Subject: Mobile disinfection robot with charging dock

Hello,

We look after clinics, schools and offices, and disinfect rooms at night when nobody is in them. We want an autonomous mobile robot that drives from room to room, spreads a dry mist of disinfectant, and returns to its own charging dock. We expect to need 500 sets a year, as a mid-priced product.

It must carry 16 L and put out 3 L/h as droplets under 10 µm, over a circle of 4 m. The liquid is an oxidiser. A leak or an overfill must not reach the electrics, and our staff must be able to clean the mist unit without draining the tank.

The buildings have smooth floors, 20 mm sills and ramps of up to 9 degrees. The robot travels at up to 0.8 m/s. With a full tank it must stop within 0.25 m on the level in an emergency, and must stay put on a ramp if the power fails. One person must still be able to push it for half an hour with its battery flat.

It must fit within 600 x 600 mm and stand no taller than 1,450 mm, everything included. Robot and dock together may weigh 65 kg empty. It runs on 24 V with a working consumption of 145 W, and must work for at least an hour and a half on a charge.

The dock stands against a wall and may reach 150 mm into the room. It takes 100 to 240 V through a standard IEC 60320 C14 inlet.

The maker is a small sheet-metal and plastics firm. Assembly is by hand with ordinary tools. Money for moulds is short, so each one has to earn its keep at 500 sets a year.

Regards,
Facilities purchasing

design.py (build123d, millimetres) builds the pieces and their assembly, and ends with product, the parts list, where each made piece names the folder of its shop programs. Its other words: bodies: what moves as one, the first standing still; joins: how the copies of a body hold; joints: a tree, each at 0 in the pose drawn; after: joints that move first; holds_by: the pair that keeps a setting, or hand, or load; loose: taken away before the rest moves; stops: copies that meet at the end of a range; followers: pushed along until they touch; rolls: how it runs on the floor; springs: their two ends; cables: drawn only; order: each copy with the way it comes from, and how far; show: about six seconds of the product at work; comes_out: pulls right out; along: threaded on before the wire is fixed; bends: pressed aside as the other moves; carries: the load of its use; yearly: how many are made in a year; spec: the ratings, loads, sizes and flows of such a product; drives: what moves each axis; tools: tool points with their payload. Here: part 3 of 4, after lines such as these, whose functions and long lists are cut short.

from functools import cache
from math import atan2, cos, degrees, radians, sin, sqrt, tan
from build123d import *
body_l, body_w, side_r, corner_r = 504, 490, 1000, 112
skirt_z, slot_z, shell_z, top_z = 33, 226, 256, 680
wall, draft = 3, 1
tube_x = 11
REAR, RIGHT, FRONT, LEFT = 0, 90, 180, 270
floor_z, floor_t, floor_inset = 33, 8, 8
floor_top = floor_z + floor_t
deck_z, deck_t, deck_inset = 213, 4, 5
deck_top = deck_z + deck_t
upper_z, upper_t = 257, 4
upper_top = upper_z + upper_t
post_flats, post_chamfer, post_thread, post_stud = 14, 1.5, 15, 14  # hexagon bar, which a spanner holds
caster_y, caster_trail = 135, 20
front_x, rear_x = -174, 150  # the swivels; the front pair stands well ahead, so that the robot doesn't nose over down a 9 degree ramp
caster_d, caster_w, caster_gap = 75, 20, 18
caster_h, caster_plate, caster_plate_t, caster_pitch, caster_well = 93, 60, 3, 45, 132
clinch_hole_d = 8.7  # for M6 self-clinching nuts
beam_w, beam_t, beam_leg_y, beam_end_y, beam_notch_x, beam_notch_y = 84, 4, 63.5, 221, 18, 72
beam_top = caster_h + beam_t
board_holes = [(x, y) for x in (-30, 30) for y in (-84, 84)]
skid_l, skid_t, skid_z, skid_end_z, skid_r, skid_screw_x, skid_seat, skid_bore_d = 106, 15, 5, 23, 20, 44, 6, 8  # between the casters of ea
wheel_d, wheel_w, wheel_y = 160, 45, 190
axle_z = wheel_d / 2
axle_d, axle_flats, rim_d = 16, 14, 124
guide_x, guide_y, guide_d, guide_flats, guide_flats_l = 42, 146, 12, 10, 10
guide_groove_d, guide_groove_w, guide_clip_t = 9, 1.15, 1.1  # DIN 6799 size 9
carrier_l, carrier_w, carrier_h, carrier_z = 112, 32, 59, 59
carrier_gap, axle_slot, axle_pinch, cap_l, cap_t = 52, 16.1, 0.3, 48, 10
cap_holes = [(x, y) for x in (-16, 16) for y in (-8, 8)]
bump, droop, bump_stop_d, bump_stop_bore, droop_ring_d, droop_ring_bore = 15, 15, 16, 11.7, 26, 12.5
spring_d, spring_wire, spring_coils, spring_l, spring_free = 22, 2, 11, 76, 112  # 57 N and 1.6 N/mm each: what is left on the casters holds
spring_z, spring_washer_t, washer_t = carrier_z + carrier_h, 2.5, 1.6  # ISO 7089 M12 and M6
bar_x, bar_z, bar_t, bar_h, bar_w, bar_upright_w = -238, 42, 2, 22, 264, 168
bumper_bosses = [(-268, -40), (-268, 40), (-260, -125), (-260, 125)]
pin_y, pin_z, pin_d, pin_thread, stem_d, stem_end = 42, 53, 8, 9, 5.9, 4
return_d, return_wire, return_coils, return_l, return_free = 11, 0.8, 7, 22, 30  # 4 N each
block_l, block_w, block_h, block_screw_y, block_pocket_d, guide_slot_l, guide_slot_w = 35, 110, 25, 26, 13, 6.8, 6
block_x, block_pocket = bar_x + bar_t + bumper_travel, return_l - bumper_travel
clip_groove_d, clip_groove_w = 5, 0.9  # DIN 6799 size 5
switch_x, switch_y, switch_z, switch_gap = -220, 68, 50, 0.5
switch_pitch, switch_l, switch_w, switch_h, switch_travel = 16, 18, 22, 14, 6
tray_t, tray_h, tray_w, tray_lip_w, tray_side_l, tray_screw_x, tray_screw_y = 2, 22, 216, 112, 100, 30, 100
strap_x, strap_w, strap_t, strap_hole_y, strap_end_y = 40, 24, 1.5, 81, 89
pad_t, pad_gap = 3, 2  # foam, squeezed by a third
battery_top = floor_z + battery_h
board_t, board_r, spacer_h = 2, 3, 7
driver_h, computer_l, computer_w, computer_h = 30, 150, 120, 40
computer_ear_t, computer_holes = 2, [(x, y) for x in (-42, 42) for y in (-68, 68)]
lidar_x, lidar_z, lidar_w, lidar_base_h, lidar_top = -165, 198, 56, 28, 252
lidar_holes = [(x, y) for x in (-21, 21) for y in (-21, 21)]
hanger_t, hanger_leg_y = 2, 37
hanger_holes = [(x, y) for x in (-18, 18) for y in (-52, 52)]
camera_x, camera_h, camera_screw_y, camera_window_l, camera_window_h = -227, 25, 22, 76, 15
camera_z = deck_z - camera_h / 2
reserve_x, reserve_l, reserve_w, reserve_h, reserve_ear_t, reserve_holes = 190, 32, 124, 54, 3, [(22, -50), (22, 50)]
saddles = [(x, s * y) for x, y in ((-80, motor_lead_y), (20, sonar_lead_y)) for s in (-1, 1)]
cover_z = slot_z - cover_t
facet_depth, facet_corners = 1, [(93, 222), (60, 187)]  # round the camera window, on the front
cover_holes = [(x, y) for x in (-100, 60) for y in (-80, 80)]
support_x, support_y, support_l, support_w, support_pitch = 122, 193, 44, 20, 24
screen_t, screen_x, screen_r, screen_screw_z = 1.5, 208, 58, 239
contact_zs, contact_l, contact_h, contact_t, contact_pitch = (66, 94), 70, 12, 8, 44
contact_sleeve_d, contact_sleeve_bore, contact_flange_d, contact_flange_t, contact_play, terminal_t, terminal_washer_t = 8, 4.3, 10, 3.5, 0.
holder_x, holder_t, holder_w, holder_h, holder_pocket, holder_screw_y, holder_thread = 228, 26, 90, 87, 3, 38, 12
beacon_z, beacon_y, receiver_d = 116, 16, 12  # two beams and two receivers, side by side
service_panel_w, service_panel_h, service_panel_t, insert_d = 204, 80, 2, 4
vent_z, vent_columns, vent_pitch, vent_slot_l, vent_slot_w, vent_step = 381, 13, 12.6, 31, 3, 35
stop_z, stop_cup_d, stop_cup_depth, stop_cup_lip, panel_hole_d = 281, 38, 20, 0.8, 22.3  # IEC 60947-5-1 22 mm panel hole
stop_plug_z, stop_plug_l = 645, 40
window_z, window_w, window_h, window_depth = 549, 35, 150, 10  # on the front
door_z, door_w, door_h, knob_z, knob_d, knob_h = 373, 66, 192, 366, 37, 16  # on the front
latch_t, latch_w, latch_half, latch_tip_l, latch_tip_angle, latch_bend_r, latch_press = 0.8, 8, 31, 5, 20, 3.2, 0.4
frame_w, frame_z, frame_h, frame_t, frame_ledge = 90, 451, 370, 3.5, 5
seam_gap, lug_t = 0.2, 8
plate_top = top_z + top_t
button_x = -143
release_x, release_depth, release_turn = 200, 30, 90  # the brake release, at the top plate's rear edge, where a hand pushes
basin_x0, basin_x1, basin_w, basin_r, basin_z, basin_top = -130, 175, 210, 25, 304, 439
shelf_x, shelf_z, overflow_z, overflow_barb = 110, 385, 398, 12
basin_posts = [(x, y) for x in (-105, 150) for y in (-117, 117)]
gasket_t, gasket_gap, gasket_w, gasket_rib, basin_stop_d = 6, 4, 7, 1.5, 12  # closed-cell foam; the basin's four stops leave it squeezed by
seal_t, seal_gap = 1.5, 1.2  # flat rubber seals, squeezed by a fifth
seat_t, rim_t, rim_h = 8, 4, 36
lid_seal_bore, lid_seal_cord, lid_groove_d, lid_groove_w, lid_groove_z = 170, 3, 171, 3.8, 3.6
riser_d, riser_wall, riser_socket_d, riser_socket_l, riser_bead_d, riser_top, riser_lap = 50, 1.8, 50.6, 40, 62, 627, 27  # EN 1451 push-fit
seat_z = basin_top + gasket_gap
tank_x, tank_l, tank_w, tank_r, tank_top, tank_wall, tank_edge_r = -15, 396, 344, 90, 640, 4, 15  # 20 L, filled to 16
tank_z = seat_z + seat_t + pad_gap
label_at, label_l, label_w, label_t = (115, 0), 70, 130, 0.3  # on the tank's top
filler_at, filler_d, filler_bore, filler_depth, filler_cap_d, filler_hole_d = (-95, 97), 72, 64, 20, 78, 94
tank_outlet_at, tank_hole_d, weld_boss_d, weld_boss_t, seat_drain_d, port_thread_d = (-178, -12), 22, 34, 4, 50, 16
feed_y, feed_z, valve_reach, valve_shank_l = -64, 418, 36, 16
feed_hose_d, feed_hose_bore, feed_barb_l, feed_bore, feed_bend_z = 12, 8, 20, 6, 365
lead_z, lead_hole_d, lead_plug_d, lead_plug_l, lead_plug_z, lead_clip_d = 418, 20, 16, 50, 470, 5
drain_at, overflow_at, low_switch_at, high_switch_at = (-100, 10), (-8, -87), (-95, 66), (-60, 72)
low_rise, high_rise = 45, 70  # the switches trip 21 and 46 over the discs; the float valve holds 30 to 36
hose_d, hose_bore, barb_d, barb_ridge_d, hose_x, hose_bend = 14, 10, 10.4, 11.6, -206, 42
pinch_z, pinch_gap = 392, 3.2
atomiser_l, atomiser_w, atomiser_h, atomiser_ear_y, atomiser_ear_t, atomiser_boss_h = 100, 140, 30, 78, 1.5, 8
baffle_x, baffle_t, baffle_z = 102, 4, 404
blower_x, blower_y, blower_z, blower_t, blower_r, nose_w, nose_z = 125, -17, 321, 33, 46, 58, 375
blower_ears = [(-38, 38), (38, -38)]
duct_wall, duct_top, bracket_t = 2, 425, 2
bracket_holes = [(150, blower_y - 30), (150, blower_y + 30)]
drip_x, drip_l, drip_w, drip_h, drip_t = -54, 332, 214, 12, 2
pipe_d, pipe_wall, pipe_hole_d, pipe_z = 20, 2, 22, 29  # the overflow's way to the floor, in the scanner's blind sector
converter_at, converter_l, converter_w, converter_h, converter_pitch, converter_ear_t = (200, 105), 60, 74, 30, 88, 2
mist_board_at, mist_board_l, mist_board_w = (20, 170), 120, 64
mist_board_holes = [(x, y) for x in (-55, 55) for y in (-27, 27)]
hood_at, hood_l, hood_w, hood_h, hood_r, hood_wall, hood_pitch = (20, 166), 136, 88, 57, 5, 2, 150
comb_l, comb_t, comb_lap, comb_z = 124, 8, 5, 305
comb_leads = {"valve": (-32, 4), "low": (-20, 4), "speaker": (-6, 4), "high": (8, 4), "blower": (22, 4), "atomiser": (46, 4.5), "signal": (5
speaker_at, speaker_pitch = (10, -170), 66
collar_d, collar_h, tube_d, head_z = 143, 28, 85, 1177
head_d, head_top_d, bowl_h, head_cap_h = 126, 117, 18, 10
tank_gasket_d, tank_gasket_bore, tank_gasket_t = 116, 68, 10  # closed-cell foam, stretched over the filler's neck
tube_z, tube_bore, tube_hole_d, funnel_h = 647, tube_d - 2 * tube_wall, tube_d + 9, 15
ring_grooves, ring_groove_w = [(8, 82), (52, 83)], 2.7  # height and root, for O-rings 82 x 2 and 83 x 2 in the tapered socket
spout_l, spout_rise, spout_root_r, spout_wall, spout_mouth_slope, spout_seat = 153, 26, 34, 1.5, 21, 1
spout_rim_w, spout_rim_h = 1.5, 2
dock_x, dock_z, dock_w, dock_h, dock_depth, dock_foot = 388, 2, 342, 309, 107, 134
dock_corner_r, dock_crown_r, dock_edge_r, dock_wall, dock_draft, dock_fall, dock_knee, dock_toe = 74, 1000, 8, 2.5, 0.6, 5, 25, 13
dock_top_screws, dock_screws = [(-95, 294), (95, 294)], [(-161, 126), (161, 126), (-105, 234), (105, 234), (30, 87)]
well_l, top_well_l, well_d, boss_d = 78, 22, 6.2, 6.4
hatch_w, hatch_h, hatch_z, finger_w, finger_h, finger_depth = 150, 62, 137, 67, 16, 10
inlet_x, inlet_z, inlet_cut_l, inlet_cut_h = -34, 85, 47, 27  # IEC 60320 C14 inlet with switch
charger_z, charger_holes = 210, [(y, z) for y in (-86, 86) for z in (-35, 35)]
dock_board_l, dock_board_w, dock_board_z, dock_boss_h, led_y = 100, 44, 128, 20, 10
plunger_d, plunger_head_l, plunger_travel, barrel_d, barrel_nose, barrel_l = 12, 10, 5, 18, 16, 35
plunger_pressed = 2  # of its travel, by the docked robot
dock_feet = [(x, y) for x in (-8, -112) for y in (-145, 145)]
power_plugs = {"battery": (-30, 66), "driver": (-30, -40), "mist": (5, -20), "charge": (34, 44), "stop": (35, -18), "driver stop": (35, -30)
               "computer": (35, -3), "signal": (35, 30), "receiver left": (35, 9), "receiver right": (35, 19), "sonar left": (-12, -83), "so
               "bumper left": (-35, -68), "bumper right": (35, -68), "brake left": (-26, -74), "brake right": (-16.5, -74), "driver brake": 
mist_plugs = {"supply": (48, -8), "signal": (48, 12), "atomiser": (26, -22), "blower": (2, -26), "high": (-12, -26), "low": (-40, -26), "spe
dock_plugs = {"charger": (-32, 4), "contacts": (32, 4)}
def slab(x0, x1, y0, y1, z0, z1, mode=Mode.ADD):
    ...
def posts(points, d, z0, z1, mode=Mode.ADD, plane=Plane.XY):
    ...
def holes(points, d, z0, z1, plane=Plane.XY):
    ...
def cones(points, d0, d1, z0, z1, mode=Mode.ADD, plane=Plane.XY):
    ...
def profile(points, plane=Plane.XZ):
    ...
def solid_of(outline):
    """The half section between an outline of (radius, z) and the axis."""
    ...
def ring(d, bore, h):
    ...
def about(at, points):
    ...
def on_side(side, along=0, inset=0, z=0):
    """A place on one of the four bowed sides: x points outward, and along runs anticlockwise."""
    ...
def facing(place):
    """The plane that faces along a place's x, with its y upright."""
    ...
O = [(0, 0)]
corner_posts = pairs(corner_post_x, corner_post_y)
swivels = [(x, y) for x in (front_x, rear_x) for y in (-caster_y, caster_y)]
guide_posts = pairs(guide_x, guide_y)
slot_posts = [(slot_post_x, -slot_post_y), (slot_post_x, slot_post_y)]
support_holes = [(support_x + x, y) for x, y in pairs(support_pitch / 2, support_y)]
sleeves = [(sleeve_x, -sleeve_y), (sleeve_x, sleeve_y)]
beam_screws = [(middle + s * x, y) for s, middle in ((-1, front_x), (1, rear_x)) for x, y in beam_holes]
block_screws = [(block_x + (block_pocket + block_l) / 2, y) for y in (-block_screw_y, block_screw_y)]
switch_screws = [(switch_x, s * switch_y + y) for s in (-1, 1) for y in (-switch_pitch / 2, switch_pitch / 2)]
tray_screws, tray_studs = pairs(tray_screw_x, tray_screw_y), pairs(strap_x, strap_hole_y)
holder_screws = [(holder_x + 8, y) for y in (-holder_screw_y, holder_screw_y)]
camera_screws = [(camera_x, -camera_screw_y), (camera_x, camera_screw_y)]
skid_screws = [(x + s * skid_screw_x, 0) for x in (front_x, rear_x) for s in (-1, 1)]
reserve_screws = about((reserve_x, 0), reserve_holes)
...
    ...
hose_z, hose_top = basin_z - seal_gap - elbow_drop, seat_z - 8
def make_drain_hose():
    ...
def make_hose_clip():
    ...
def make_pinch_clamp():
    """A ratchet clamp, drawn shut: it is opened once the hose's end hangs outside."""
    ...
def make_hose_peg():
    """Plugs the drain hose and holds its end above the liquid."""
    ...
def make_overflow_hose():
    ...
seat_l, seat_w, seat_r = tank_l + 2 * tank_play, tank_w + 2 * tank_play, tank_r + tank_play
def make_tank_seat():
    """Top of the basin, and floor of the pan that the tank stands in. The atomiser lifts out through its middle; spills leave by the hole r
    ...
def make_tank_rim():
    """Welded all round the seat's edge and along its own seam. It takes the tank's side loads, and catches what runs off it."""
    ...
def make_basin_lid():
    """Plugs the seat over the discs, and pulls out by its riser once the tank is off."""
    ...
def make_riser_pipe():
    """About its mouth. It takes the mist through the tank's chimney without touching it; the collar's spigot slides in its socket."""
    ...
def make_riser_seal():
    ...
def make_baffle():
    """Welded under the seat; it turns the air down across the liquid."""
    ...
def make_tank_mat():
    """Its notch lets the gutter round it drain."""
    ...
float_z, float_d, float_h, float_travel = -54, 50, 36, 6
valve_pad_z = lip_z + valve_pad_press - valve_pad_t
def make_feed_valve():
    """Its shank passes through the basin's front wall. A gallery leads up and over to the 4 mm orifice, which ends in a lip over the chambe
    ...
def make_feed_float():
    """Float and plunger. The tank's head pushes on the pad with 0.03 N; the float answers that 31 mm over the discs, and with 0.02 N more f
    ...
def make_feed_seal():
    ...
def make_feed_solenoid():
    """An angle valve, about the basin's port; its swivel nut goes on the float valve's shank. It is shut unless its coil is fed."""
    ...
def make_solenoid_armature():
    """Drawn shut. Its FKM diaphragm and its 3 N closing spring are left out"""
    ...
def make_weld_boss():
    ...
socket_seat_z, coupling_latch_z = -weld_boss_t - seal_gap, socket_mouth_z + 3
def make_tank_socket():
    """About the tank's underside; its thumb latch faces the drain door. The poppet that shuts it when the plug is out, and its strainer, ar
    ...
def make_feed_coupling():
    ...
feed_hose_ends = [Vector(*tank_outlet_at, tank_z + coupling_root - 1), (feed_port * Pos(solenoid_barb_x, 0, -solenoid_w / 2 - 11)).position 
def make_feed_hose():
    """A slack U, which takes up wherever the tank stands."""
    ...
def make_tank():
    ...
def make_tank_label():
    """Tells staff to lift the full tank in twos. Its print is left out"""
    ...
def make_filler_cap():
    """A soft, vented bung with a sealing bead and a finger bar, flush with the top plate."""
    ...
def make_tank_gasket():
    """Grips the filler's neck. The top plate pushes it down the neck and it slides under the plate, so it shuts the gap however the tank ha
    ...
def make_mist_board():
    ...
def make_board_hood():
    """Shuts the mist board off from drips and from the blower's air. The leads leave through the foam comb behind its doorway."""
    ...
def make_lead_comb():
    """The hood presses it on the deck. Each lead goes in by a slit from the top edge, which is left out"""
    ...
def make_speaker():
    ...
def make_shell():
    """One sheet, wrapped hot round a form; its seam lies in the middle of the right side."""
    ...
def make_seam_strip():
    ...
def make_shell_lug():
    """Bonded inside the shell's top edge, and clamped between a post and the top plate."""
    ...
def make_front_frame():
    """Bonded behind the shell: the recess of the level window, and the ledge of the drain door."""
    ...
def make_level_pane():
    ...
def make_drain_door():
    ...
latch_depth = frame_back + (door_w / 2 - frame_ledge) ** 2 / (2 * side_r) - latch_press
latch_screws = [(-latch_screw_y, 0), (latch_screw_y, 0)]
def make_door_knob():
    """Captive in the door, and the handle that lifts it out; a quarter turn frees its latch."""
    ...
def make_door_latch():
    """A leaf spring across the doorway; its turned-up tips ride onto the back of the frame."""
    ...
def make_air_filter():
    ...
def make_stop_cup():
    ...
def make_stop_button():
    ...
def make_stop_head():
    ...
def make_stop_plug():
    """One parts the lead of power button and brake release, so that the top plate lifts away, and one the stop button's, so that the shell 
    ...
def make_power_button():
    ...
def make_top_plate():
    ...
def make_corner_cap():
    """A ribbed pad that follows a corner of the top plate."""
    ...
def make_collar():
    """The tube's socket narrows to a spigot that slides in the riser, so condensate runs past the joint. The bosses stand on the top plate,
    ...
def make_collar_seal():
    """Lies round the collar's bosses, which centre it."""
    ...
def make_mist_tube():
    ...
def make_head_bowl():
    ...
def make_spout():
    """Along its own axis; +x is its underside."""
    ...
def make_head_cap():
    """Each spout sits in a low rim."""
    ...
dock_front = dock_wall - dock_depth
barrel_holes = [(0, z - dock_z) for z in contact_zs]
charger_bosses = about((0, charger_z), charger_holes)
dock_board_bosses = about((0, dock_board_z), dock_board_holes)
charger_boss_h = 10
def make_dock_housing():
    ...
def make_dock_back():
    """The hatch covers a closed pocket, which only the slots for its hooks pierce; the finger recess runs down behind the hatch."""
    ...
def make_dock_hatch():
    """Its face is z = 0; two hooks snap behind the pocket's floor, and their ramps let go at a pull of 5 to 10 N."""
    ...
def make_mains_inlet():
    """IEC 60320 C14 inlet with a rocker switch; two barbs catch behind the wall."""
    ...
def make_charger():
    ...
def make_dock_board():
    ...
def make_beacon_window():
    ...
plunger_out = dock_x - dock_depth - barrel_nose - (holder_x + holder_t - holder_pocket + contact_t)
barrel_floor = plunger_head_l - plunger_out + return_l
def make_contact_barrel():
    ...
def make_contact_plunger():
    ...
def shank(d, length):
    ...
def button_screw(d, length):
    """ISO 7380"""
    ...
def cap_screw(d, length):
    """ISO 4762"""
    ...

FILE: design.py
@cache
def sunk_screw(d, length):
    """ISO 10642"""
    with BuildPart() as part:
        revolve(profile([*shank(d, length), (d / 2, -0.62 * d), (1.12 * d, 0), (0, 0)]))
        with BuildSketch():
            RegularPolygon({4: 2.5, 6: 4}[d] / 2, 6, major_radius=False)
        extrude(amount=-0.4 * d, mode=Mode.SUBTRACT)
    return part.part


@cache
def tapping_screw(d, length):
    r, h = 0.95 * d, 0.83 * d
    with BuildPart() as part:
        revolve(profile([(0, -length), (0.1 * d, -length), (d / 2, 0.8 * d - length), (d / 2, 0), (r, 0), (r, 0.55 * h), (0.65 * r, h), (0, h)]))
        with BuildSketch(Plane.XY.offset(h)):
            Rectangle(d, 0.2 * d)
            Rectangle(0.2 * d, d)
        extrude(amount=-0.5 * h, mode=Mode.SUBTRACT)
    return part.part


@cache
def nut(d, flats, h, crown=0):
    with BuildPart() as part:
        with BuildSketch():
            RegularPolygon(flats / 2, 6, major_radius=False)
        extrude(amount=h)
        if crown:
            cones(O, 0.94 * flats, 0.8 * flats, h, h + crown)
        holes(O, d, 0, h + crown)
    return part.part


def e_clip(groove, d, t):
    """DIN 6799"""
    with BuildPart() as part:
        add(ring(d, groove, t))
        slab(0, d, -0.41 * groove, 0.41 * groove, 0, t, Mode.SUBTRACT)
    return part.part


def make_o_ring(bore, cord=2):
    with BuildPart() as part:
        Torus((bore + cord) / 2, cord / 2)
    return part.part


def make_insert():
    with BuildPart() as part:
        posts(O, insert_d, -wall, 0)
        holes(O, 3, -wall, 0)
    return part.part


def make_clinch_stud():
    with BuildPart() as part:
        revolve(solid_of([(2, 0), (2, 9.5), (1.55, 10)]))
    return part.part


def make_clinch_nut():
    with BuildPart() as part:
        posts(O, 11, 0, 4)
        posts(O, clinch_hole_d, -0.9, 0)
        holes(O, 6, -0.9, 4)
    return part.part


def make_foot():
    with BuildPart() as part:
        cones(O, 10.5, 12, -dock_z, 0)
    return part.part


# ---------------------------------------------------------------- assembly

def at(points, z, turn=Location()):
    return [Pos(x, y, z) * turn for x, y in points]


def on(plane, points, z=0, turn=Location()):
    return [plane.location * place for place in at(points, z, turn)]


def copies(shape, places):
    return [place * shape for place in places]


DOWN, AFT = Rot(180, 0, 0), Rot(0, 90, 0)
hubs = [Pos(0, s * wheel_y, axle_z) * Rot(-90 * s, 0, 0) for s in (-1, 1)]
carriers, cap_z = [(0, -guide_y), (0, guide_y)], axle_z - axle_flats / 2 - cap_t
casters = [Pos(x, y, 0) * Rot(0, 0, 180 * (x < 0)) for x, y in swivels]
pins = [Pos(bar_x + bar_t, y, pin_z) * AFT for y in (-pin_y, pin_y)]
caster_screws = [point for centre in swivels for point in about(centre, caster_holes)]
switches = at([(switch_x, -switch_y), (switch_x, switch_y)], floor_top)
straps = [(-strap_x, 0), (strap_x, 0)]
holder_face = Plane.YZ.offset(holder_x)
blower = Plane.YZ.offset(blower_x).shift_origin((blower_x, blower_y, blower_z))
stop, knob = facing(on_side(REAR, inset=-0.12, z=stop_z)), facing(on_side(FRONT, z=knob_z))
latch = knob.location * Pos(0, 0, -latch_depth) * DOWN
dock = Plane.YZ.offset(dock_x).shift_origin((dock_x, 0, dock_z))
barrels = on(dock, barrel_holes, -dock_depth - barrel_nose)
inlet = Pos(dock_x, -dock_w / 2, dock_z) * Rot(0, 0, -dock_draft) * Pos(inlet_x, 0, inlet_z) * Plane.XZ.location
spouts = [Pos(tube_x, 0, head_z + bowl_h + head_cap_h + spout_rim_h - spout_seat) * Rot(0, 0, a) * Pos(spout_root_r, 0, 0) * Rot(0, 90 - spout_rise, 0) for a in (45, 135, 225, 315)]
power_board_z, mist_board_z, basin_floor = beam_top + spacer_h, upper_top + spacer_h, basin_z + wall
atomiser_z, fitting_z, seal_z = basin_floor + atomiser_boss_h, basin_floor + seal_gap, basin_floor + (seal_gap - seal_t) / 2
contact_sleeves = on(holder_face, about((0, floor_top), terminal_screws), holder_t - holder_pocket, DOWN)
terminals = [place * Pos(0, 0, contact_sleeve_l) * Rot(0, 0, 180) for place in contact_sleeves]
float_valve, tank_outlet = feed_port * Pos(valve_reach, 0, 0), Pos(*tank_outlet_at, tank_z)
lead_plug = Pos(tank_x, seat_w / 2 + rim_t, lead_plug_z) * Rot(-90, 0, 0)
button_plug_y, sleeve_top = -100, deck_z - 1 + sleeve_l

if __name__ == "__main__":
    assembly = Compound(children=[
        Location((0, 0, floor_z)) * make_floor_plate(),  # Floor plate-1
        *copies(make_caster_beam(), [Pos(x, 0, floor_top) * Rot(0, 0, 180 * (x < 0)) for x in (front_x, rear_x)]),  # Caster beam
        *copies(button_screw(6, 10), at(beam_screws, floor_top + beam_t)),  # Beam screw
        *copies(make_caster_plate(), casters),  # Caster plate
        *copies(make_caster_fork(), casters),  # Caster fork
        *copies(make_caster_wheel(), [c * Pos(caster_trail, 0, caster_d / 2) * Rot(90, 0, 0) for c in casters]),  # Caster wheel
        *copies(make_clinch_nut(), at(caster_screws, beam_top)),  # Caster nut
        *copies(button_screw(6, 10), at(caster_screws, caster_h - caster_plate_t, DOWN)),  # Caster screw
        *copies(make_sill_skid(), [Pos(x, skid_t / 2, floor_z) * Plane.XZ.location for x in (front_x, rear_x)]),  # Sill skid
        *copies(cap_screw(4, 12), at(skid_screws, floor_z - skid_seat, DOWN)),  # Skid screw
        *copies(make_beam_spacer(), at(corner_posts, floor_top)),  # Beam spacer
        *copies(make_corner_post(), at(corner_posts, beam_top)),  # Corner post
        *copies(button_screw(6, 20), at(corner_posts, floor_z, DOWN)),  # Corner screw
        *copies(make_guide_post(), at(guide_posts, floor_top)),  # Guide post
        *copies(ring(12, 6.4, washer_t), at(guide_posts, floor_z - washer_t) + at(guide_posts, deck_top)),  # Guide washer
        *copies(button_screw(6, 16), at(guide_posts, floor_z - washer_t, DOWN)),  # Guide screw
        *copies(make_droop_ring(), at(guide_posts, floor_top)),  # Droop ring
        *copies(make_wheel_carrier(), at(carriers, carrier_z)),  # Wheel carrier
        *copies(make_guide_bush(), at([(x, y) for y in (-guide_y, guide_y) for x in (-guide_x, guide_x)], carrier_z)),  # Guide bush
        *copies(make_axle_cap(), at(carriers, cap_z)),  # Axle cap
        *copies(cap_screw(6, 20), [p for c in carriers for p in at(about(c, cap_holes), cap_z, DOWN)]),  # Cap screw
        *copies(make_hub_stator(), hubs),  # Hub stator
        *copies(make_hub_encoder(), [h * Pos(0, 0, 4) for h in hubs]),  # Hub encoder
        *copies(make_hub_brake(), [h * Pos(0, 0, -2) * DOWN for h in hubs]),  # Hub brake
        *copies(make_hub_bearing(), [h * Pos(0, 0, z) for h in hubs for z in (-hub_bearing_z - 7, hub_bearing_z - 3)]),  # Hub bearing
        *copies(make_hub_rotor(), hubs),  # Hub rotor
        *copies(make_tyre(), hubs),  # Tyre
        *copies(make_wheel_spring(), at(guide_posts, spring_z)),  # Wheel spring
        *copies(make_bump_stop(), at(guide_posts, spring_z + bump)),  # Bump stop
        *copies(ring(24, 13, spring_washer_t), at(guide_posts, spring_z + spring_l)),  # Spring washer
        *copies(e_clip(guide_groove_d, 18.5, guide_clip_t), at(guide_posts, spring_z + spring_l + spring_washer_t)),  # Spring clip
        Location((0, 0, floor_z - tray_t)) * make_battery_tray(),  # Battery tray-1
        *copies(make_clinch_stud(), at(tray_studs, floor_z - tray_t)),  # Strap stud
        Location((0, 0, floor_z)) * make_battery(),  # Battery-1
        *copies(make_battery_pad(), at(straps, battery_top + pad_gap - pad_t)),  # Battery pad
        *copies(make_battery_strap(), at(straps, floor_z)),  # Battery strap
        *copies(nut(4, 7, 3.2, 1.8), at(tray_studs, floor_z + strap_t)),  # Strap nut
        *copies(button_screw(4, 8), at(tray_screws, floor_z - tray_t, DOWN)),  # Tray screw
        Location((reserve_x, 0, floor_top)) * make_reserve_pack(),  # Reserve pack-1
        *copies(button_screw(4, 10), at(reserve_screws, floor_top + reserve_ear_t)),  # Reserve screw
        Location((block_x, 0, floor_top)) * make_bumper_block(),  # Bumper block-1
        *copies(cap_screw(4, 30), at(block_screws, floor_top + block_h)),  # Block screw
        Location((bar_x, 0, bar_z)) * make_bumper_bar(),  # Bumper bar-1
        *copies(make_bumper_pin(), pins),  # Bumper pin
        *copies(button_screw(4, 8), [p * Pos(0, 0, -bar_t) * DOWN for p in pins]),  # Pin screw
        *copies(make_return_spring(), pins + [b * Pos(0, 0, barrel_floor - return_l) for b in barrels]),  # Return spring
        *copies(e_clip(clip_groove_d, 11, 0.7), [p * Pos(0, 0, pin_groove) for p in pins] + [b * Pos(0, 0, barrel_l + plunger_pressed) for b in barrels]),  # E-clip
        *copies(make_bumper_switch(), switches),  # Bumper switch
        *copies(make_switch_plunger(), switches),  # Switch plunger
        *copies(button_screw(3, 20), at(switch_screws, floor_top + switch_h)),  # Switch screw
        Location((0, 0, 0)) * make_bumper(),  # Bumper-1
        *copies(tapping_screw(2.9, 9.5), at(bumper_bosses, bar_z, DOWN)),  # Bumper screw
        Location((front_x, 0, beam_top)) * make_wheel_driver(),  # Wheel driver-1
        *copies(button_screw(3, 6), at(about((front_x, 0), board_holes), beam_top + 3)),  # Driver screw
        Location((rear_x, 0, power_board_z)) * make_power_board(),  # Power board-1
        Location((*mist_board_at, mist_board_z)) * make_mist_board(),  # Mist board-1
        *copies(make_board_spacer(), at(about((rear_x, 0), board_holes), beam_top) + at(about(mist_board_at, mist_board_holes), upper_top)),  # Board spacer
        *copies(button_screw(3, 12), at(about((rear_x, 0), board_holes), power_board_z + board_t) + at(about(mist_board_at, mist_board_holes), mist_board_z + board_t)),  # Board screw
        Location((holder_x, 0, floor_top)) * make_contact_holder(),  # Contact holder-1
        *copies(make_contact_strip(), on(holder_face, [(0, z) for z in contact_zs], holder_t - holder_pocket)),  # Contact strip
        *copies(make_contact_sleeve(), contact_sleeves),  # Contact sleeve
        *copies(make_ring_terminal(), terminals),  # Ring terminal
        *copies(ring(9, 4.3, terminal_washer_t), [place * Pos(0, 0, terminal_t) for place in terminals]),  # Terminal washer
        *copies(cap_screw(4, 35), [place * Pos(0, 0, terminal_t + terminal_washer_t) for place in terminals]),  # Terminal screw
        *copies(cap_screw(4, 30), on(holder_face, about((0, floor_top), contact_screws), 0, DOWN)),  # Contact screw
        *copies(make_dock_receiver(), on(holder_face, beacons)),  # Dock receiver
        *copies(button_screw(4, 16), at(holder_screws, floor_z, DOWN)),  # Holder screw
        Location((0, 0, deck_z)) * make_base_deck(),  # Base deck-1
        *copies(button_screw(6, 16), at(corner_posts, deck_top) + at(guide_posts, deck_top + washer_t)),  # Deck screw
        *copies(ring(4.2, 3, 10), at(cover_holes, deck_z)),  # Cover standoff
        *copies(make_slot_post(), at(slot_posts, deck_top)),  # Slot post
        *copies(make_rear_support(), at([(support_x, -support_y), (support_x, support_y)], deck_top)),  # Rear support
        *copies(button_screw(6, 16), at(slot_posts + support_holes, deck_z, DOWN)),  # Lower slot screw
        *copies(button_screw(6, 16), at(slot_posts + support_holes, upper_top)),  # Upper slot screw
        Location((0, 0, deck_z)) * make_computer(),  # Computer-1
        Location((camera_x, 0, camera_z)) * make_depth_camera(),  # Depth camera-1
        *copies(button_screw(4, 6), at(computer_holes, deck_z - computer_ear_t, DOWN)),  # Computer screw
        *copies(button_screw(4, 10), at(camera_screws, deck_top)),  # Camera screw
        *copies(make_cable_saddle(), at(saddles, deck_z)),  # Cable saddle
        Location((lidar_x, 0, lidar_z - hanger_t)) * make_lidar_hanger(),  # Lidar hanger-1
        Location((lidar_x, 0, lidar_z)) * make_lidar_base(),  # Lidar base-1
        Location((lidar_x, 0, lidar_z + lidar_base_h + 1)) * make_lidar_head(),  # Lidar head-1
        *copies(button_screw(3, 8), at(about((lidar_x, 0), lidar_holes), lidar_z - hanger_t, DOWN)),  # Lidar screw
        *copies(button_screw(4, 6), at(about((lidar_x, 0), hanger_holes), deck_z - hanger_t, DOWN)),  # Hanger screw
        Location((0, 0, 0)) * make_skirt(),  # Skirt-1
        *copies(button_screw(4, 8), at(skirt_screws, deck_top + wall)),  # Skirt screw
        service_place * make_service_panel(),  # Service panel-1
        *copies(make_insert(), [plane.location * Pos(0, 0, -0.05) for plane in service_planes]),  # Service insert
        *copies(button_screw(3, 6), [plane.location * Pos(0, 0, service_panel_t) for plane in service_planes]),  # Service screw
        Location((release_x, 0, plate_top)) * make_release_switch(),  # Release switch-1
        Location((release_x, 0, plate_top)) * make_release_knob(),  # Release knob-1
        *copies(make_sonar(), [plane.location for plane in sonar_planes]),  # Sonar
        facing(on_side(FRONT, inset=2.3 + facet_depth, z=camera_z)).location * make_camera_window(),  # Camera window-1
        Location((0, 0, cover_z)) * make_slot_cover(),  # Slot cover-1
        *copies(button_screw(3, 8), at(cover_holes, slot_z)),  # Cover screw
        Location((0, 0, slot_z + 0.5)) * make_slot_screen(),  # Slot screen-1
        *copies(button_screw(4, 8), [Pos(support_x, s * (screen_y + screen_t / 2), screen_screw_z) * Rot(-90 * s, 0, 0) for s in (-1, 1)]),  # Screen screw
        Location((0, 0, upper_z)) * make_upper_deck(),  # Upper deck-1
        *copies(make_cable_sleeve(), at(sleeves, deck_z - 1)),  # Cable sleeve
        *copies(make_sleeve_seal(), [Pos(x, y, sleeve_top) * Rot(0, 0, 90 * (y < 0)) for x, y in sleeves]),  # Sleeve seal
        *copies(make_top_post(), at(top_posts, upper_top)),  # Top post
        *copies(make_basin_post(), at(basin_posts, upper_top)),  # Basin post
        *copies(button_screw(6, 16), at(top_posts + basin_posts, upper_z, DOWN)),  # Post screw
        Location((drip_x, 0, upper_top)) * make_drip_tray(),  # Drip tray-1
        Location((*overflow_at, upper_top + drip_t)) * make_tray_outlet(),  # Tray outlet-1
        Location((*overflow_at, pipe_z)) * make_down_pipe(),  # Down pipe-1
        Location((*converter_at, upper_top)) * make_converter(),  # Converter-1
        *copies(button_screw(4, 6), at(converter_screws, upper_top + converter_ear_t)),  # Converter screw
        Location((blower_x, blower_y, upper_top)) * make_blower_bracket(),  # Blower bracket-1
        *copies(button_screw(4, 6), at(bracket_holes, upper_top + bracket_t)),  # Bracket screw
        blower.location * make_blower_case(),  # Blower case-1
        blower.location * Pos(0, 0, 4) * make_blower_wheel(),  # Blower wheel-1
        *copies(button_screw(4, 16), on(blower, blower_ears, 6)),  # Blower screw
        *copies(nut(4, 7, 3.2, 1.8), on(blower, blower_ears, -bracket_t, DOWN)),  # Blower nut
        Location((*speaker_at, upper_top)) * make_speaker(),  # Speaker-1
        *copies(button_screw(3, 6), at(speaker_screws, upper_top + 2)),  # Speaker screw
        Location((hood_at[0], hood_at[1] - hood_w / 2 + hood_wall + comb_t, upper_top)) * Plane.XZ.location * make_lead_comb(),  # Lead comb-1
        Location((*hood_at, upper_top)) * make_board_hood(),  # Board hood-1
        *copies(button_screw(4, 6), at(about(hood_at, hood_holes), upper_top + hood_wall)),  # Hood screw
        Location((0, 0, basin_z)) * make_basin(),  # Basin-1
        Location((duct_x, 0, shelf_z)) * make_air_duct(),  # Air duct-1
        Location((tube_x, 0, atomiser_z)) * make_atomiser(),  # Atomiser-1
        *copies(tapping_screw(3.9, 9.5), at(atomiser_screws, atomiser_z + atomiser_ear_t)),  # Atomiser screw
        facing(lead_port).location * make_lead_grommet(),  # Lead grommet-1
        lead_plug * make_atomiser_plug(),  # Atomiser plug-1
        *copies(ring(16, 8, seal_t), at([low_switch_at, high_switch_at], seal_z)),  # Switch seal

        Location((*low_switch_at, fitting_z)) * make_level_switch(low_rise),  # Low level switch-1
        Location((*high_switch_at, fitting_z)) * make_level_switch(high_rise),  # High level switch-1
        *copies(nut(8, 13, 4), at([low_switch_at, high_switch_at], basin_z - 4)),  # Switch nut
        Location((*drain_at, seal_z - wall - seal_gap)) * ring(22, 16, seal_t),  # Elbow seal-1
        *copies(ring(22, 16, seal_t), [place * Pos(0, 0, (seal_gap - seal_t) / 2) for place in (facing(feed_port).offset(wall).location, tank_outlet * Pos(0, 0, socket_seat_z))]),  # Elbow seal
        Location((*drain_at, basin_z - seal_gap)) * make_drain_elbow(),  # Drain elbow-1
        Location((*drain_at, basin_floor)) * nut(16, 22, 5),  # Elbow nut-1
        facing(feed_port).location * DOWN * nut(16, 22, 5),  # Elbow nut-2
        Location((0, drain_at[1], 0)) * make_drain_hose(),  # Drain hose-1
        Location((hose_x, drain_at[1], pinch_z)) * make_pinch_clamp(),  # Pinch clamp-1
        Location((*overflow_at, basin_z - 1)) * make_overflow_hose(),  # Overflow hose-1
        *copies(make_hose_clip(), [Pos(drain_at[0] - 20, drain_at[1], hose_z) * AFT, Pos(*overflow_at, basin_z - 9)]),  # Hose clip
        Location((0, 0, (basin_top + seat_z - gasket_t) / 2)) * make_basin_gasket(),  # Basin gasket-1
        Location((0, 0, seat_z)) * make_tank_seat(),  # Tank seat-1
        *copies(sunk_screw(6, 25), at(basin_posts, seat_z + seat_t)),  # Seat screw
        Location((baffle_x, 0, seat_z)) * Plane.YZ.location * make_baffle(),  # Baffle-1
        Location((tank_x, 0, seat_z)) * make_tank_rim(),  # Tank rim-1
        Location((hose_x, drain_at[1], seat_z)) * make_hose_peg(),  # Hose peg-1
        float_valve * make_feed_valve(),  # Feed valve-1
        float_valve * Pos(0, 0, float_z) * make_feed_float(),  # Feed float-1
        float_valve * Pos(0, 0, valve_pad_z) * make_feed_seal(),  # Feed seal-1
        feed_port * make_feed_solenoid(),  # Feed solenoid-1
        feed_port * make_solenoid_armature(),  # Solenoid armature-1
        Location((0, 0, 0)) * make_feed_hose(),  # Feed hose-1
        *copies(ring(feed_hose_d + 2, feed_hose_d - 0.6, 6), [Pos(end) * Pos(0, 0, -10) for end in feed_hose_ends]),  # Feed clip
        tank_outlet * make_feed_coupling(),  # Feed coupling-1
        Location((tube_x, 0, seat_z)) * make_basin_lid(),  # Basin lid-1
        Location((tube_x, 0, seat_z + lid_groove_z)) * make_o_ring(lid_seal_bore, lid_seal_cord),  # Lid seal-1
        Location((tube_x, 0, riser_top)) * make_riser_pipe(),  # Riser pipe-1
        Location((tube_x, 0, riser_top)) * make_riser_seal(),  # Riser seal-1
        Location((0, 0, seat_z + seat_t)) * make_tank_mat(),  # Tank mat-1
        Location((0, 0, tank_z)) * make_tank(),  # Tank-1
        Location((*label_at, tank_top)) * make_tank_label(),  # Tank label-1
        tank_outlet * make_weld_boss(),  # Weld boss-1
        tank_outlet * make_tank_socket(),  # Tank socket-1
        Location((*filler_at, plate_top)) * make_filler_cap(),  # Filler cap-1
        Location((*filler_at, top_z - tank_gasket_t)) * make_tank_gasket(),  # Tank gasket-1
        Location((0, 0, 0)) * make_shell(),  # Shell-1
        facing(on_side(RIGHT, inset=2 * wall + 0.12, z=(top_z + upper_top) / 2)).location * make_seam_strip(),  # Seam strip-1
        *copies(make_shell_lug(), [place * Pos(0, 0, top_z - lug_t) for place in top_places]),  # Shell lug
        on_side(FRONT, z=frame_z) * make_front_frame(),  # Front frame-1
        facing(on_side(FRONT, inset=window_depth + 2, z=window_z)).location * make_level_pane(),  # Level pane-1
        on_side(FRONT, z=door_z) * make_drain_door(),  # Drain door-1
        knob.location * make_door_knob(),  # Door knob-1
        latch * make_door_latch(),  # Door latch-1
        *copies(tapping_screw(2.9, 9.5), [latch * place for place in at(latch_screws, latch_t)]),  # Latch screw
        on_side(REAR, z=vent_z) * make_air_filter(),  # Air filter-1
        stop.location * make_stop_cup(),  # Stop cup-1
        stop.location * Pos(0, 0, wall - stop_cup_depth) * make_stop_button(),  # Stop button-1
        stop.location * Pos(0, 0, wall - stop_cup_depth) * make_stop_head(),  # Stop head-1
        facing(on_side(REAR, inset=wall + 0.04, z=stop_plug_z)).location * make_stop_plug(),  # Stop plug-1
        Location((button_x, 0, plate_top)) * make_power_button(),  # Power button-1
        Location((button_x, button_plug_y, top_z), 90) * make_stop_plug(),  # Button plug-1
        *copies(nut(22, 25, 3), [stop.location * Pos(0, 0, -stop_cup_depth - 3), Pos(button_x, 0, top_z - 3), Pos(release_x, 0, top_z - 3)]),  # Panel nut
        Location((0, 0, top_z)) * make_top_plate(),  # Top plate-1
        *copies(sunk_screw(4, 20), at(top_posts, plate_top)),  # Top screw
        *copies(make_corner_cap(), [place * Pos(0, 0, plate_top) for place in corner_places]),  # Corner cap
        Location((tube_x, 0, plate_top)) * make_collar(),  # Collar-1
        Location((tube_x, 0, plate_top)) * make_collar_seal(),  # Collar seal-1
        *copies(tapping_screw(2.9, 13), at(about((tube_x, 0), collar_screws), top_z, DOWN)),  # Collar screw
        Location((tube_x, 0, tube_z)) * make_mist_tube(),  # Mist tube-1
        Location((tube_x, 0, tube_z + ring_grooves[0][0])) * make_o_ring(ring_grooves[0][1]),  # Lower tube seal-1
        Location((tube_x, 0, tube_z + ring_grooves[1][0])) * make_o_ring(ring_grooves[1][1]),  # Upper tube seal-1
        Location((tube_x, 0, head_z)) * make_head_bowl(),  # Head bowl-1
        Location((tube_x, 0, head_z + bowl_h)) * make_head_cap(),  # Head cap-1
        *copies(make_spout(), spouts),  # Spout
        Location((dock_x, 0, dock_z)) * make_dock_housing(),  # Dock housing-1
        Location((dock_x, 0, dock_z)) * make_dock_back(),  # Dock back-1
        *copies(make_dock_hatch(), on(dock, [(0, hatch_z)])),  # Dock hatch
        *copies(tapping_screw(2.9, 9.5), on(dock, dock_screws, dock_wall - well_l) + on(dock, dock_top_screws, dock_wall - top_well_l)),  # Dock screw
        inlet * make_mains_inlet(),  # Mains inlet-1
        *copies(make_charger(), on(dock, [(0, charger_z)], dock_front + charger_boss_h)),  # Charger
        *copies(make_dock_board(), on(dock, [(0, dock_board_z)], dock_front + dock_boss_h)),  # Dock board
        *copies(tapping_screw(2.9, 9.5), on(dock, charger_bosses, dock_front + charger_boss_h + 1.5) + on(dock, dock_board_bosses, dock_front + dock_boss_h + board_t)),  # Charger screw
        *copies(make_beacon_window(), on(dock, about((0, -dock_z), beacons), -dock_depth)),  # Beacon window
        *copies(make_contact_barrel(), barrels),  # Contact barrel
        *copies(make_contact_plunger(), [b * Pos(0, 0, -plunger_out) for b in barrels]),  # Contact plunger
        *copies(make_foot(), at(about((dock_x, 0), dock_feet), dock_z)),  # Dock foot
    ])


# ---------------------------------------------------------------- product

def made(name, material, finish, **more):
    return {name: {"folder": name.lower().replace(" ", "_"), "material": material, "finish": finish, **more}}


def unit(name, finish, material, grams, **more):
    return {"bought": name, "finish": finish, "material": material, "grams": grams, **more}


def tapped(points, d, pitch, z0, z1, male=False):
    return [{"male": male, "d": d, "pitch": pitch, "from": [x, y, z0], "to": [x, y, z1]} for x, y in points]


def port_thread(x0, x1, male=False):
    return [{"male": male, "d": port_thread_d, "pitch": 1.5, "from": [x0, 0, 0], "to": [x1, 0, 0]}]


def n(name, *numbers):
    return [f"{name}-{k}" for k in numbers]


def every(name, count):
    return n(name, *range(1, count + 1))


def put(names, way=None, travel=40, **more):
    names = [names] if isinstance(names, str) else names
    return {"put": names, **({"from": list(way), "travel": travel} if way else {}), **more}


def group(name, *steps):
    return {"group": name, "steps": list(steps)}


def lead(d, *points, colour="black", body="chassis", bodies={}):
    """A cable through corner points, with a bend of 3.4 diameters' radius at each."""
    points, through = [Vector(*p) for p in points], []
    ways = [(b - a).normalized() for a, b in zip(points, points[1:])]
    stations = [(0, points[0], ways[0])]
    for k, (before, after) in enumerate(zip(ways, ways[1:]), 1):
        run = 3.4 * d * tan(radians(before.get_angle(after)) / 2)
        stations += [(k, points[k] - before * run, before), (k, points[k] + after * run, after)]
    for k, p, way in stations + [(len(ways), points[-1], ways[-1])]:
        if not through or (p - Vector(*through[-1][1])).length > 1:
            through.append([bodies.get(k, body), [round(v, 2) for v in p], [round(v, 4) for v in way]])
    return {"d": d, "finish": colour + " rubber", "through": through}


def twin(*points, d=1.6, colours=("red", "black")):
    """Two cores side by side."""
    points, cores = [Vector(*p) for p in points], []
    for s, colour in zip((-1, 1), colours):
        shifts = [Vector(1, 1, 1) * 0.44 * d * s] * len(points)
        for end, inner in ((0, 1), (-1, -2)):
            way = (points[end] - points[inner]).normalized()
            shifts[end] -= way * way.dot(shifts[end])
        cores.append(lead(d, *(p + shift for p, shift in zip(points, shifts)), colour=colour))
    return cores


def over(xy, z):
    return (xy[0], xy[1], z)


def point(place, x=0, y=0, z=0):
    return list((place * Pos(x, y, z)).position)


def hooded(name, y=None):
    """From the lane between basin and hood, through the comb, to a plug of the mist board."""
    return (comb_leads[name][0], y or lane_y, comb_z), over(mist[name], comb_z), mist[name]


power = {name: (rear_x + x, y, power_board_z + board_t) for name, (x, y) in power_plugs.items()}
mist = {name: (mist_board_at[0] + x, mist_board_at[1] + y, mist_board_z + board_t) for name, (x, y) in mist_plugs.items()}
driver = {name: (front_x + x, y, beam_top + driver_h + 8) for name, (x, y) in driver_plugs.items()}
computer = {name: (s * (computer_l / 2 + 8), y, deck_z - 25) for name, (s, y) in computer_plugs.items()}
converter = {name: (converter_at[0] + x, converter_at[1] + y, upper_top + converter_h + 8) for name, (x, y) in converter_plugs.items()}
stop_plug_x = body_l / 2 - wall - 7
lane_y, lead_plug_y, atomiser_root = 112, seat_w / 2 + rim_t + lead_plug_rise, (tube_x + atomiser_gland[0], atomiser_gland[1])
beacon = {name: (dock_x + dock_front + dock_boss_h + board_t, x, dock_z + dock_board_z + y) for name, (x, y) in dock_plugs.items()}
UP, UNDER, AHEAD, BEHIND = (0, 0, 1), (0, 0, -1), (-1, 0, 0), (1, 0, 0)
feed_way = Plane(feed_port).x_dir
reserve_root = (reserve_x + 10, power_plugs["reserve"][1])
hub_motor = "hub servo motor 24 V 200 W with spring-applied 6 N m brake, 160 x 45 tyre, 1024-line encoder"
caster_name, lidar_name = "twin-wheel swivel caster 75 mm, 60 kg", "time-of-flight lidar with brushless motor, 360 degrees, 20 m, 5 V 2 W"
blower_name, valve_name = "centrifugal blower 97 x 33 with brushless motor, 24 V 9 W, IP55", "side-entry float valve with FKM pad, PP, M16"
switch_name = "microswitch with sprung plunger, 1 mm to trip and 5 mm overtravel, 24 V 3 A"
stop_name = "latching emergency stop switch 22 mm, twist to release, 2 NC, 24 V 3 A"
release_name = "two-position selector switch 22 mm with spring return, IP65, 1 NO and 1 NC, 24 V 3 A"
solenoid_name = "normally closed direct-acting solenoid valve, 24 V 5 W, IP65, 6 mm seat, PP with FKM diaphragm, swivel nut M16 x 1.5 and 8 mm barb"
riser_name = "push-fit pipe EN 1451 DN 50, PP, with socket and EPDM lip seal"
sides = (("left", 1, -1), ("right", 2, 1))
outing = 700
caster_names = ["front left", "front right", "rear left", "rear right"]


def hub_parts(k):
    return n("Hub stator", k) + n("Hub encoder", k) + n("Hub brake", k) + n("Hub bearing", 2 * k - 1, 2 * k) + n("Hub rotor", k) + n("Tyre", k)


product = {
    "name": "Autonomous mist disinfection robot with charging dock",
    "yearly": 500,
    "pieces": {
        **made("Floor plate", "mild steel S235", "black paint"),
        **made("Caster beam", "mild steel S235", "black paint"),
        **made("Sill skid", "acetal (POM)", "black plastic"),
        **made("Beam spacer", "free-cutting steel 11SMnPb30", "zinc steel", threads=tapped(O, 6, 1, beam_rise, beam_rise - post_thread)),
        **made("Corner post", "free-cutting steel 11SMnPb30", "zinc steel", threads=tapped(O, 6, 1, -2, -post_stud, True)),
        **made("Guide post", "hardened shaft steel", "chrome"),
        **made("Droop ring", "rubber EPDM", "black rubber"),
        **made("Wheel carrier", "aluminium 6061-T6", "aluminium"),
        **made("Axle cap", "aluminium 6061-T6", "aluminium"),
        **made("Wheel spring", "stainless steel 304", "stainless steel"),
        **made("Bump stop", "rubber EPDM", "black rubber"),
        **made("Battery tray", "galvanised steel DX51D", "zinc steel"),
        **made("Battery pad", "foam", "black foam"),
        **made("Battery strap", "galvanised steel DX51D", "zinc steel"),
        **made("Bumper block", "acetal (POM)", "white plastic"),
        **made("Bumper bar", "steel DC01", "black paint"),
        **made("Bumper pin", "stainless steel 303", "stainless steel"),
        **made("Return spring", "stainless steel 304", "stainless steel"),
        **made("Bumper", "PC-ABS", "#b4b6b9 plastic"),
        **made("Power board", "FR4", "green"),
        **made("Mist board", "FR4", "green"),
        **made("Board hood", "ABS V0", "black plastic"),
        **made("Lead comb", "foam", "black foam"),
        **made("Contact holder", "acetal (POM)", "black plastic",
               threads=[{"male": False, "d": receiver_d, "pitch": 1, "from": [0, y, z - floor_top], "to": [holder_t, y, z - floor_top]} for y, z in beacons]),
        **made("Contact strip", "brass C260", "nickel"),
        **made("Contact sleeve", "brass C360", "nickel"),
        **made("Base deck", "aluminium 5052-H32", "aluminium"),
        **made("Slot post", "free-cutting steel 11SMnPb30", "black paint"),
        **made("Rear support", "aluminium 6061-T6", "black paint"),
        **made("Lidar hanger", "steel DC01", "black paint"),
        **made("Skirt", "ABS", "white plastic"),
        **made("Service panel", "ABS", "white plastic"),
        **made("Camera window", "acrylic", "#1a1a1e plastic"),
        **made("Slot cover", "ABS", "black plastic"),
        **made("Slot screen", "steel DC01", "black paint"),
        **made("Upper deck", "mild steel S235", "black paint"),
        **made("Cable sleeve", "PVC", "black plastic"),
        **made("Top post", "aluminium 6061-T6", "aluminium"),
        **made("Basin post", "aluminium 6061-T6", "aluminium"),
        **made("Drip tray", "PETG", "#d8d8d2 plastic"),
        **made("Tray outlet", "PVC", "black plastic"),
        **made("Down pipe", "PVC", "black plastic"),
        **made("Blower bracket", "steel DC01", "black paint"),
        **made("Basin", "PP", "#e4e4dc plastic"),
        **made("Air duct", "PP", "#e4e4dc plastic"),
        **made("Basin gasket", "foam", "black foam"),
        **made("Tank seat", "PP", "#c9cbc6 plastic"),
        **made("Tank rim", "PP", "#c9cbc6 plastic"),
        **made("Basin lid", "PP", "#c9cbc6 plastic"),
        **made("Baffle", "PP", "#c9cbc6 plastic"),
        **made("Hose peg", "PP", "#c9cbc6 plastic"),
        **made("Tank mat", "foam", "black foam"),
        **made("Tank", "HDPE", "#dfe9ec plastic"),
        **made("Filler cap", "TPE", "#b4b6b9 plastic"),
        **made("Tank gasket", "foam", "grey foam"),
        **made("Shell", "ABS", "white plastic"),
        **made("Seam strip", "ABS", "white plastic"),
        **made("Shell lug", "ABS", "white plastic"),
        **made("Front frame", "ABS", "white plastic"),
        **made("Level pane", "acrylic", "#2f8fa3 plastic"),
        **made("Drain door", "ABS", "white plastic"),
        **made("Door knob", "ABS", "white plastic"),
        **made("Door latch", "stainless spring steel 301", "stainless steel", flexible=True),
        **made("Air filter", "foam", "dark grey foam"),
        **made("Stop cup", "ABS", "black plastic"),
        **made("Top plate", "aluminium 5052-H32", "#b4b6b9 paint"),
        **made("Corner cap", "ABS", "#bfc1c4 plastic"),
        **made("Collar", "ABS", "#b4b6b9 plastic"),
        **made("Collar seal", "rubber EPDM", "#b4b6b9 rubber"),
        **made("Mist tube", "PVC", "white plastic"),
        **made("Head bowl", "ABS", "white plastic"),
        **made("Head cap", "ABS", "white plastic"),
        **made("Spout", "ABS", "white plastic"),
        **made("Dock housing", "ABS V0", "white plastic"),
        **made("Dock back", "ABS V0", "white plastic"),
        **made("Dock hatch", "ABS V0", "white plastic"),
        **made("Dock board", "FR4", "green"),
        **made("Beacon window", "acrylic", "#1a1a1e plastic"),
        **made("Contact barrel", "ABS", "black plastic"),
        **made("Contact plunger", "brass C360", "nickel"),
        "Hub stator": unit(hub_motor, "steel", "steel", 1450),
        "Hub encoder": unit(hub_motor, "green plastic", "FR4", 20),
        "Hub brake": unit(hub_motor, "steel", "steel", 190),
        "Hub bearing": unit(hub_motor, "steel", "steel", 40),
        "Hub rotor": unit(hub_motor, "black paint", "aluminium", 1350),
        "Tyre": unit(hub_motor, "black rubber", "rubber", 450),
        "Guide bush": unit("sealed linear ball bushing LM12LUU, 12 x 21 x 57", "steel", "steel", 80),
        "Caster plate": unit(caster_name, "zinc steel", "steel", 130),
        "Caster fork": unit(caster_name, "black plastic", "PA6", 130),
        "Caster wheel": unit(caster_name, "black plastic", "PA6", 190),
        "Battery": unit("lithium battery pack 24 V 15 Ah with BMS protection, thermistor and fuse", "#1f62c4 plastic", "PVC", 3400),
        "Reserve pack": unit("NiMH battery pack 24 V 1.5 Ah with resettable fuse, in a flanged case", "black plastic", "ABS", 520),
        "Release switch": unit(release_name, "black plastic", "PA6", 26, threads=tapped(O, 22, 1, 0, -12, True)),
        "Release knob": unit(release_name, "black plastic", "PA6", 3),
        "Wheel driver": unit("two-channel hub servo driver 20-36 V, 15 A a channel and 30 A peak, with a 1 A high-side brake output and stop input, CAN", "#2a2d33 paint", "aluminium", 480),
        "Converter": unit("potted buck-boost converter 18-36 V in, 24 V 6 A out", "aluminium", "aluminium", 280),
        "Computer": unit("fanless navigation computer 12 V 15 W with inertial sensor and Wi-Fi", "#3a3d42 paint", "aluminium", 850),
        "Depth camera": unit("depth camera, USB 5 V 2 W", "#2a2d33 paint", "aluminium", 75, threads=tapped([(0, y) for x, y in camera_screws], 4, 0.7, camera_h / 2, camera_h / 2 - 8)),
        "Lidar base": unit(lidar_name, "black plastic", "ABS", 120, threads=tapped(lidar_holes, 3, 0.5, 0, 8)),
        "Lidar head": unit(lidar_name, "black plastic", "ABS", 50),
        "Sonar": unit("ultrasonic range sensor 5 V, RS485", "#c4c6c9 plastic", "ABS", 8),
        "Dock receiver": unit("infrared receiver 5 V in an M12 x 1 barrel", "#1a1a1e plastic", "PC", 6, threads=tapped(O, receiver_d, 1, 0, holder_t - 1, True)),
        "Bumper switch": unit(switch_name, "black plastic", "PBT", 7),
        "Switch plunger": unit(switch_name, "#d0201c plastic", "PBT", 0.2),
        "Ring terminal": unit("crimp ring terminal M4, 2.5 mm2", "tin", "copper", 1),
        "Terminal washer": unit("conical spring washer DIN 6796 for M4", "stainless steel", "stainless spring steel 301", 0.4),
        "Sleeve seal": unit("slit sealing insert 15 mm, for a 6 and a 4 mm lead", "black rubber", "rubber EPDM", 2),
        "Board spacer": unit("nylon spacer 6 x 3.2 x 7", "white plastic", "PA6", 0.2),
        "Cable saddle": unit("self-adhesive cable saddle, 8 mm loop, 19 high", "white plastic", "PA6", 1),
        "Blower case": unit(blower_name, "black plastic", "PBT", 150),
        "Blower wheel": unit(blower_name, "black plastic", "PBT", 45),
        "Speaker": unit("speaker 8 ohm 3 W in a box", "black plastic", "ABS", 70),
        "Atomiser": unit("six-disc ultrasonic atomiser 1.7 MHz, 24 V 110 W, 3 L/h, with dry-run cut-out", "stainless steel", "stainless steel 316", 1150),
        "Low level switch": unit("reed float switch, PP, M8, 75 long", "white plastic", "PP", 14, threads=tapped(O, 8, 1.25, 0, -10, True)),
        "High level switch": unit("reed float switch, PP, M8, 100 long", "white plastic", "PP", 16, threads=tapped(O, 8, 1.25, 0, -10, True)),
        "Drain elbow": unit("bulkhead elbow M16 with 10 mm barb, PP", "white plastic", "PP", 7, threads=tapped(O, 16, 1.5, 0, 10, True)),
        "Elbow nut": unit("plastic lock nut M16 x 1.5", "white plastic", "PP", 2, threads=tapped(O, 16, 1.5, 0, 5)),
        "Lead grommet": unit("slit grommet for a 20 mm hole and a 4.5 mm lead, FKM", "black rubber", "rubber FKM", 5),
        "Atomiser plug": unit("keyed two-pole in-line plug and socket, IP67, 10 A, 16 across, on an arrowhead clip", "black plastic", "PA6", 14),
        "Switch seal": unit("flat seal 8 x 16 x 1.5, FKM", "black rubber", "rubber FKM", 0.4),
        "Elbow seal": unit("flat seal 16 x 22 x 1.5, FKM", "black rubber", "rubber FKM", 0.5),
        "Hose clip": unit("nylon snap hose clip 13 to 14", "black plastic", "PA6", 0.5, flexible=True),
        "Feed clip": unit("nylon snap hose clip 11 to 12", "black plastic", "PA6", 0.4, flexible=True),
        "Pinch clamp": unit("ratchet pinch clamp for 14 mm hose, PP", "white plastic", "PP", 5),
        "Drain hose": unit("silicone hose 14 x 10", "#dfe6e8 rubber", "silicone", 20, tube=hose_d),
        "Feed hose": unit("silicone hose 12 x 8", "#dfe6e8 rubber", "silicone", 12, tube=feed_hose_d),
        "Overflow hose": unit("silicone duckbill hose 14 x 10", "#dfe6e8 rubber", "silicone", 3),
        "Feed valve": unit(valve_name, "white plastic", "PP", 20, threads=port_thread(wall - valve_reach, -valve_reach - valve_shank_l, True)),
        "Feed float": unit(valve_name, "white plastic", "PP", 14),
        "Feed seal": unit(valve_name, "black rubber", "rubber FKM", 0.3),
        "Feed solenoid": unit(solenoid_name, "black plastic", "PP", 105, threads=port_thread(-7, -valve_shank_l)),
        "Solenoid armature": unit(solenoid_name, "stainless steel", "stainless steel 430", 18),
        "Weld boss": unit("spin-weld boss M16 x 1.5, HDPE", "white plastic", "HDPE", 3, threads=tapped(O, port_thread_d, 1.5, -weld_boss_t, tank_wall)),
        "Tank socket": unit("self-closing quick coupling body with thumb latch and strainer, 6 mm bore, M16 x 1.5, PP and FKM", "white plastic", "PP", 12,
                            threads=tapped(O, port_thread_d, 1.5, socket_seat_z, tank_wall - 1, True)),
        "Feed coupling": unit("self-closing quick coupling insert, 6 mm bore, with 8 mm barb, PP and FKM", "white plastic", "PP", 6),
        "Tank label": unit("printed polyethylene label 130 x 70, to be welded on with heat: full tank 18 kg, lift with two people, one at each grip", "#f2c230 plastic", "HDPE", 2.6),
        "Riser pipe": unit(riser_name, "grey plastic", "PP", 50),
        "Riser seal": unit(riser_name, "black rubber", "rubber EPDM", 4),
        "Stop button": unit(stop_name, "black plastic", "PA6", 30, threads=tapped(O, 22, 1, 0, -12, True)),
        "Stop head": unit(stop_name, "#d0201c plastic", "PA6", 5),
        "Stop plug": unit("latching four-pole in-line plug and socket on a self-adhesive base", "black plastic", "PA6", 6),
        "Button plug": unit("latching eight-pole in-line plug and socket for a 6 mm lead, 3 A, on a self-adhesive base", "black plastic", "PA6", 6),
        "Power button": unit("latching stainless push button switch 22 mm with ring lamp, 24 V 3 A", "chrome", "stainless steel", 35, threads=tapped(O, 22, 1, 0, -12, True)),
        "Panel nut": unit("panel nut M22 x 1", "nickel", "brass", 4, threads=tapped(O, 22, 1, 0, 3)),
        "Mains inlet": unit("IEC C14 inlet with fuse, rocker switch and insulating boot, 250 V 10 A", "white plastic", "PA6", 28),
        "Charger": unit("enclosed lithium charger 100-240 V in, 29.4 V 5 A out, 150 W", "aluminium", "aluminium", 620),
        **{name: {"bought": size, "finish": "stainless steel", "material": "stainless steel 304"} for name, size in {  # the mist is an oxidiser
            "Beam screw": "ISO7380 M6x10", "Caster nut": "CLINCH M6", "Caster screw": "ISO7380 M6x10", "Corner screw": "ISO7380 M6x20", "Guide screw": "ISO7380 M6x16",
            "Cap screw": "ISO4762 M6x20", "Spring washer": "ISO7089 M12", "Spring clip": "DIN6799 9", "Strap stud": "STUD M4x10", "Strap nut": "ISO10511 M4",
            "Tray screw": "ISO7380 M4x8", "Block screw": "ISO4762 M4x30", "Pin screw": "ISO7380 M4x8", "E-clip": "DIN6799 5", "Switch screw": "ISO7380 M3x20",
            "Bumper screw": "TAPPING 2.9x9.5", "Driver screw": "ISO7380 M3x6", "Board screw": "ISO7380 M3x12", "Contact screw": "ISO4762 M4x30",
            "Holder screw": "ISO7380 M4x16", "Deck screw": "ISO7380 M6x16", "Cover standoff": "STANDOFF M3x10", "Lower slot screw": "ISO7380 M6x16",
            "Upper slot screw": "ISO7380 M6x16", "Computer screw": "ISO7380 M4x6", "Camera screw": "ISO7380 M4x10", "Lidar screw": "ISO7380 M3x8", "Hanger screw": "ISO7380 M4x6",
            "Skirt screw": "ISO7380 M4x8", "Post screw": "ISO7380 M6x16", "Bracket screw": "ISO7380 M4x6", "Blower screw": "ISO7380 M4x16", "Blower nut": "ISO10511 M4",
            "Speaker screw": "ISO7380 M3x6", "Switch nut": "ISO4035 M8", "Latch screw": "TAPPING 2.9x9.5", "Top screw": "ISO10642 M4x20", "Collar screw": "TAPPING 2.9x13",
            "Guide washer": "ISO7089 M6", "Service screw": "ISO7380 M3x6", "Converter screw": "ISO7380 M4x6", "Skid screw": "ISO4762 M4x12", "Reserve screw": "ISO7380 M4x10",
            "Terminal screw": "ISO4762 M4x35", "Hood screw": "ISO7380 M4x6"}.items()},
        **{name: {"bought": size} for name, size in {
            "Service insert": "INSERT M3x3", "Lower tube seal": "ORING 82x2", "Upper tube seal": "ORING 83x2",
            "Dock screw": "TAPPING 2.9x9.5", "Charger screw": "TAPPING 2.9x9.5", "Dock foot": "FOOT 12x2"}.items()},
        "Cover screw": {"bought": "ISO7380 M3x8", "finish": "blackened steel"},
        "Screen screw": {"bought": "ISO7380 M4x8", "finish": "blackened steel"},
        "Atomiser screw": {"bought": "TAPPING 3.9x9.5", "finish": "stainless steel", "material": "stainless steel 316"},
        "Seat screw": {"bought": "ISO10642 M6x25", "finish": "stainless steel", "material": "stainless steel 316"},
        "Lid seal": {"bought": f"ORING {lid_seal_bore}x{lid_seal_cord}", "material": "rubber FKM"},
    },

    "bodies": {
        "chassis": ["Floor plate-1"],
        **{f"{side} carrier": n("Wheel carrier", k) + n("Axle cap", k) + n("Guide bush", 2 * k - 1, 2 * k) + n("Cap screw", *range(4 * k - 3, 4 * k + 1)) + hub_parts(k)[:3] for side, k, s in sides},
        **{f"{side} wheel": hub_parts(k)[3:] for side, k, s in sides},
        **{f"{name} fork": n("Caster fork", k) for k, name in enumerate(caster_names, 1)},
        **{f"{name} caster": n("Caster wheel", k) for k, name in enumerate(caster_names, 1)},
        "bumper": ["Bumper-1", "Bumper bar-1", *every("Bumper pin", 2), *every("Pin screw", 2), *every("Bumper screw", 4), *every("E-clip", 2)],
        **{f"{side} switch plunger": n("Switch plunger", k) for side, k, s in sides},
        "stop head": ["Stop head-1"],
        "release knob": ["Release knob-1"],
        "armature": ["Solenoid armature-1"],
        "lidar head": ["Lidar head-1"],
        "blower wheel": ["Blower wheel-1"],
        "float": ["Feed float-1", "Feed seal-1"],
        "filler cap": ["Filler cap-1"],
        "knob": ["Door knob-1", "Door latch-1", *every("Latch screw", 2)],
        "door": ["Drain door-1"],
        "dock": ["Dock housing-1", "Dock back-1", "Dock hatch-1", "Mains inlet-1", "Charger-1", "Dock board-1", *every("Beacon window", 2), *every("Dock screw", 7),
                 *every("Charger screw", 8), *every("Contact barrel", 2), *n("Return spring", 3, 4), *every("Dock foot", 4)],
        "lower plunger": ["Contact plunger-1", "E-clip-3"],
        "upper plunger": ["Contact plunger-2", "E-clip-4"],
    },
    "joins": [
        *[[f"Guide bush-{k}", f"Wheel carrier-{(k + 1) // 2}", "glue"] for k in (1, 2, 3, 4)],  # retaining compound
        *[[f"Spring clip-{k}", f"Guide post-{k}", "snap"] for k in (1, 2, 3, 4)],
        *[[f"Bump stop-{k}", f"Guide post-{k}", "press"] for k in (1, 2, 3, 4)],
        *[[f"Hub stator-{k}", f"Axle cap-{k}", "clamp"] for k in (1, 2)],
        *[[f"E-clip-{k}", f"Bumper pin-{k}", "snap"] for k in (1, 2)],
        *[[f"E-clip-{k + 2}", f"Contact plunger-{k}", "snap"] for k in (1, 2)],
        *[[f"Battery pad-{k}", f"Battery strap-{k}", "glue"] for k in (1, 2)],
        *[[f"Caster nut-{k}", f"Caster beam-{(k + 7) // 8}", "press"] for k in range(1, 17)],
        *[[name, "Battery tray-1", "press"] for name in every("Strap stud", 4)],
        *[[name, "Base deck-1", "press"] for name in every("Cover standoff", 4)],
        *[[name, "Base deck-1", "glue"] for name in every("Cable saddle", 4)],
        *[[name, "Skirt-1", "glue"] for name in every("Sonar", 3) + ["Camera window-1"]],
        ["Drip tray-1", "Upper deck-1", "glue"],  # double-sided tape
        ["Tray outlet-1", "Drip tray-1", "glue"], ["Down pipe-1", "Tray outlet-1", "glue"],
        *[[name, "Skirt-1", "press"] for name in every("Service insert", 4)],  # knurled, and melted in
        ["Tank rim-1", "Tank seat-1", "weld"], ["Riser pipe-1", "Basin lid-1", "weld"],  # hot air
        ["Air duct-1", "Basin-1", "weld"], ["Baffle-1", "Tank seat-1", "weld"], ["Hose peg-1", "Tank seat-1", "weld"],  # hot air
        ["Drain hose-1", "Drain elbow-1", "press"], ["Drain hose-1", "Hose peg-1", "press"], ["Overflow hose-1", "Basin-1", "press"],
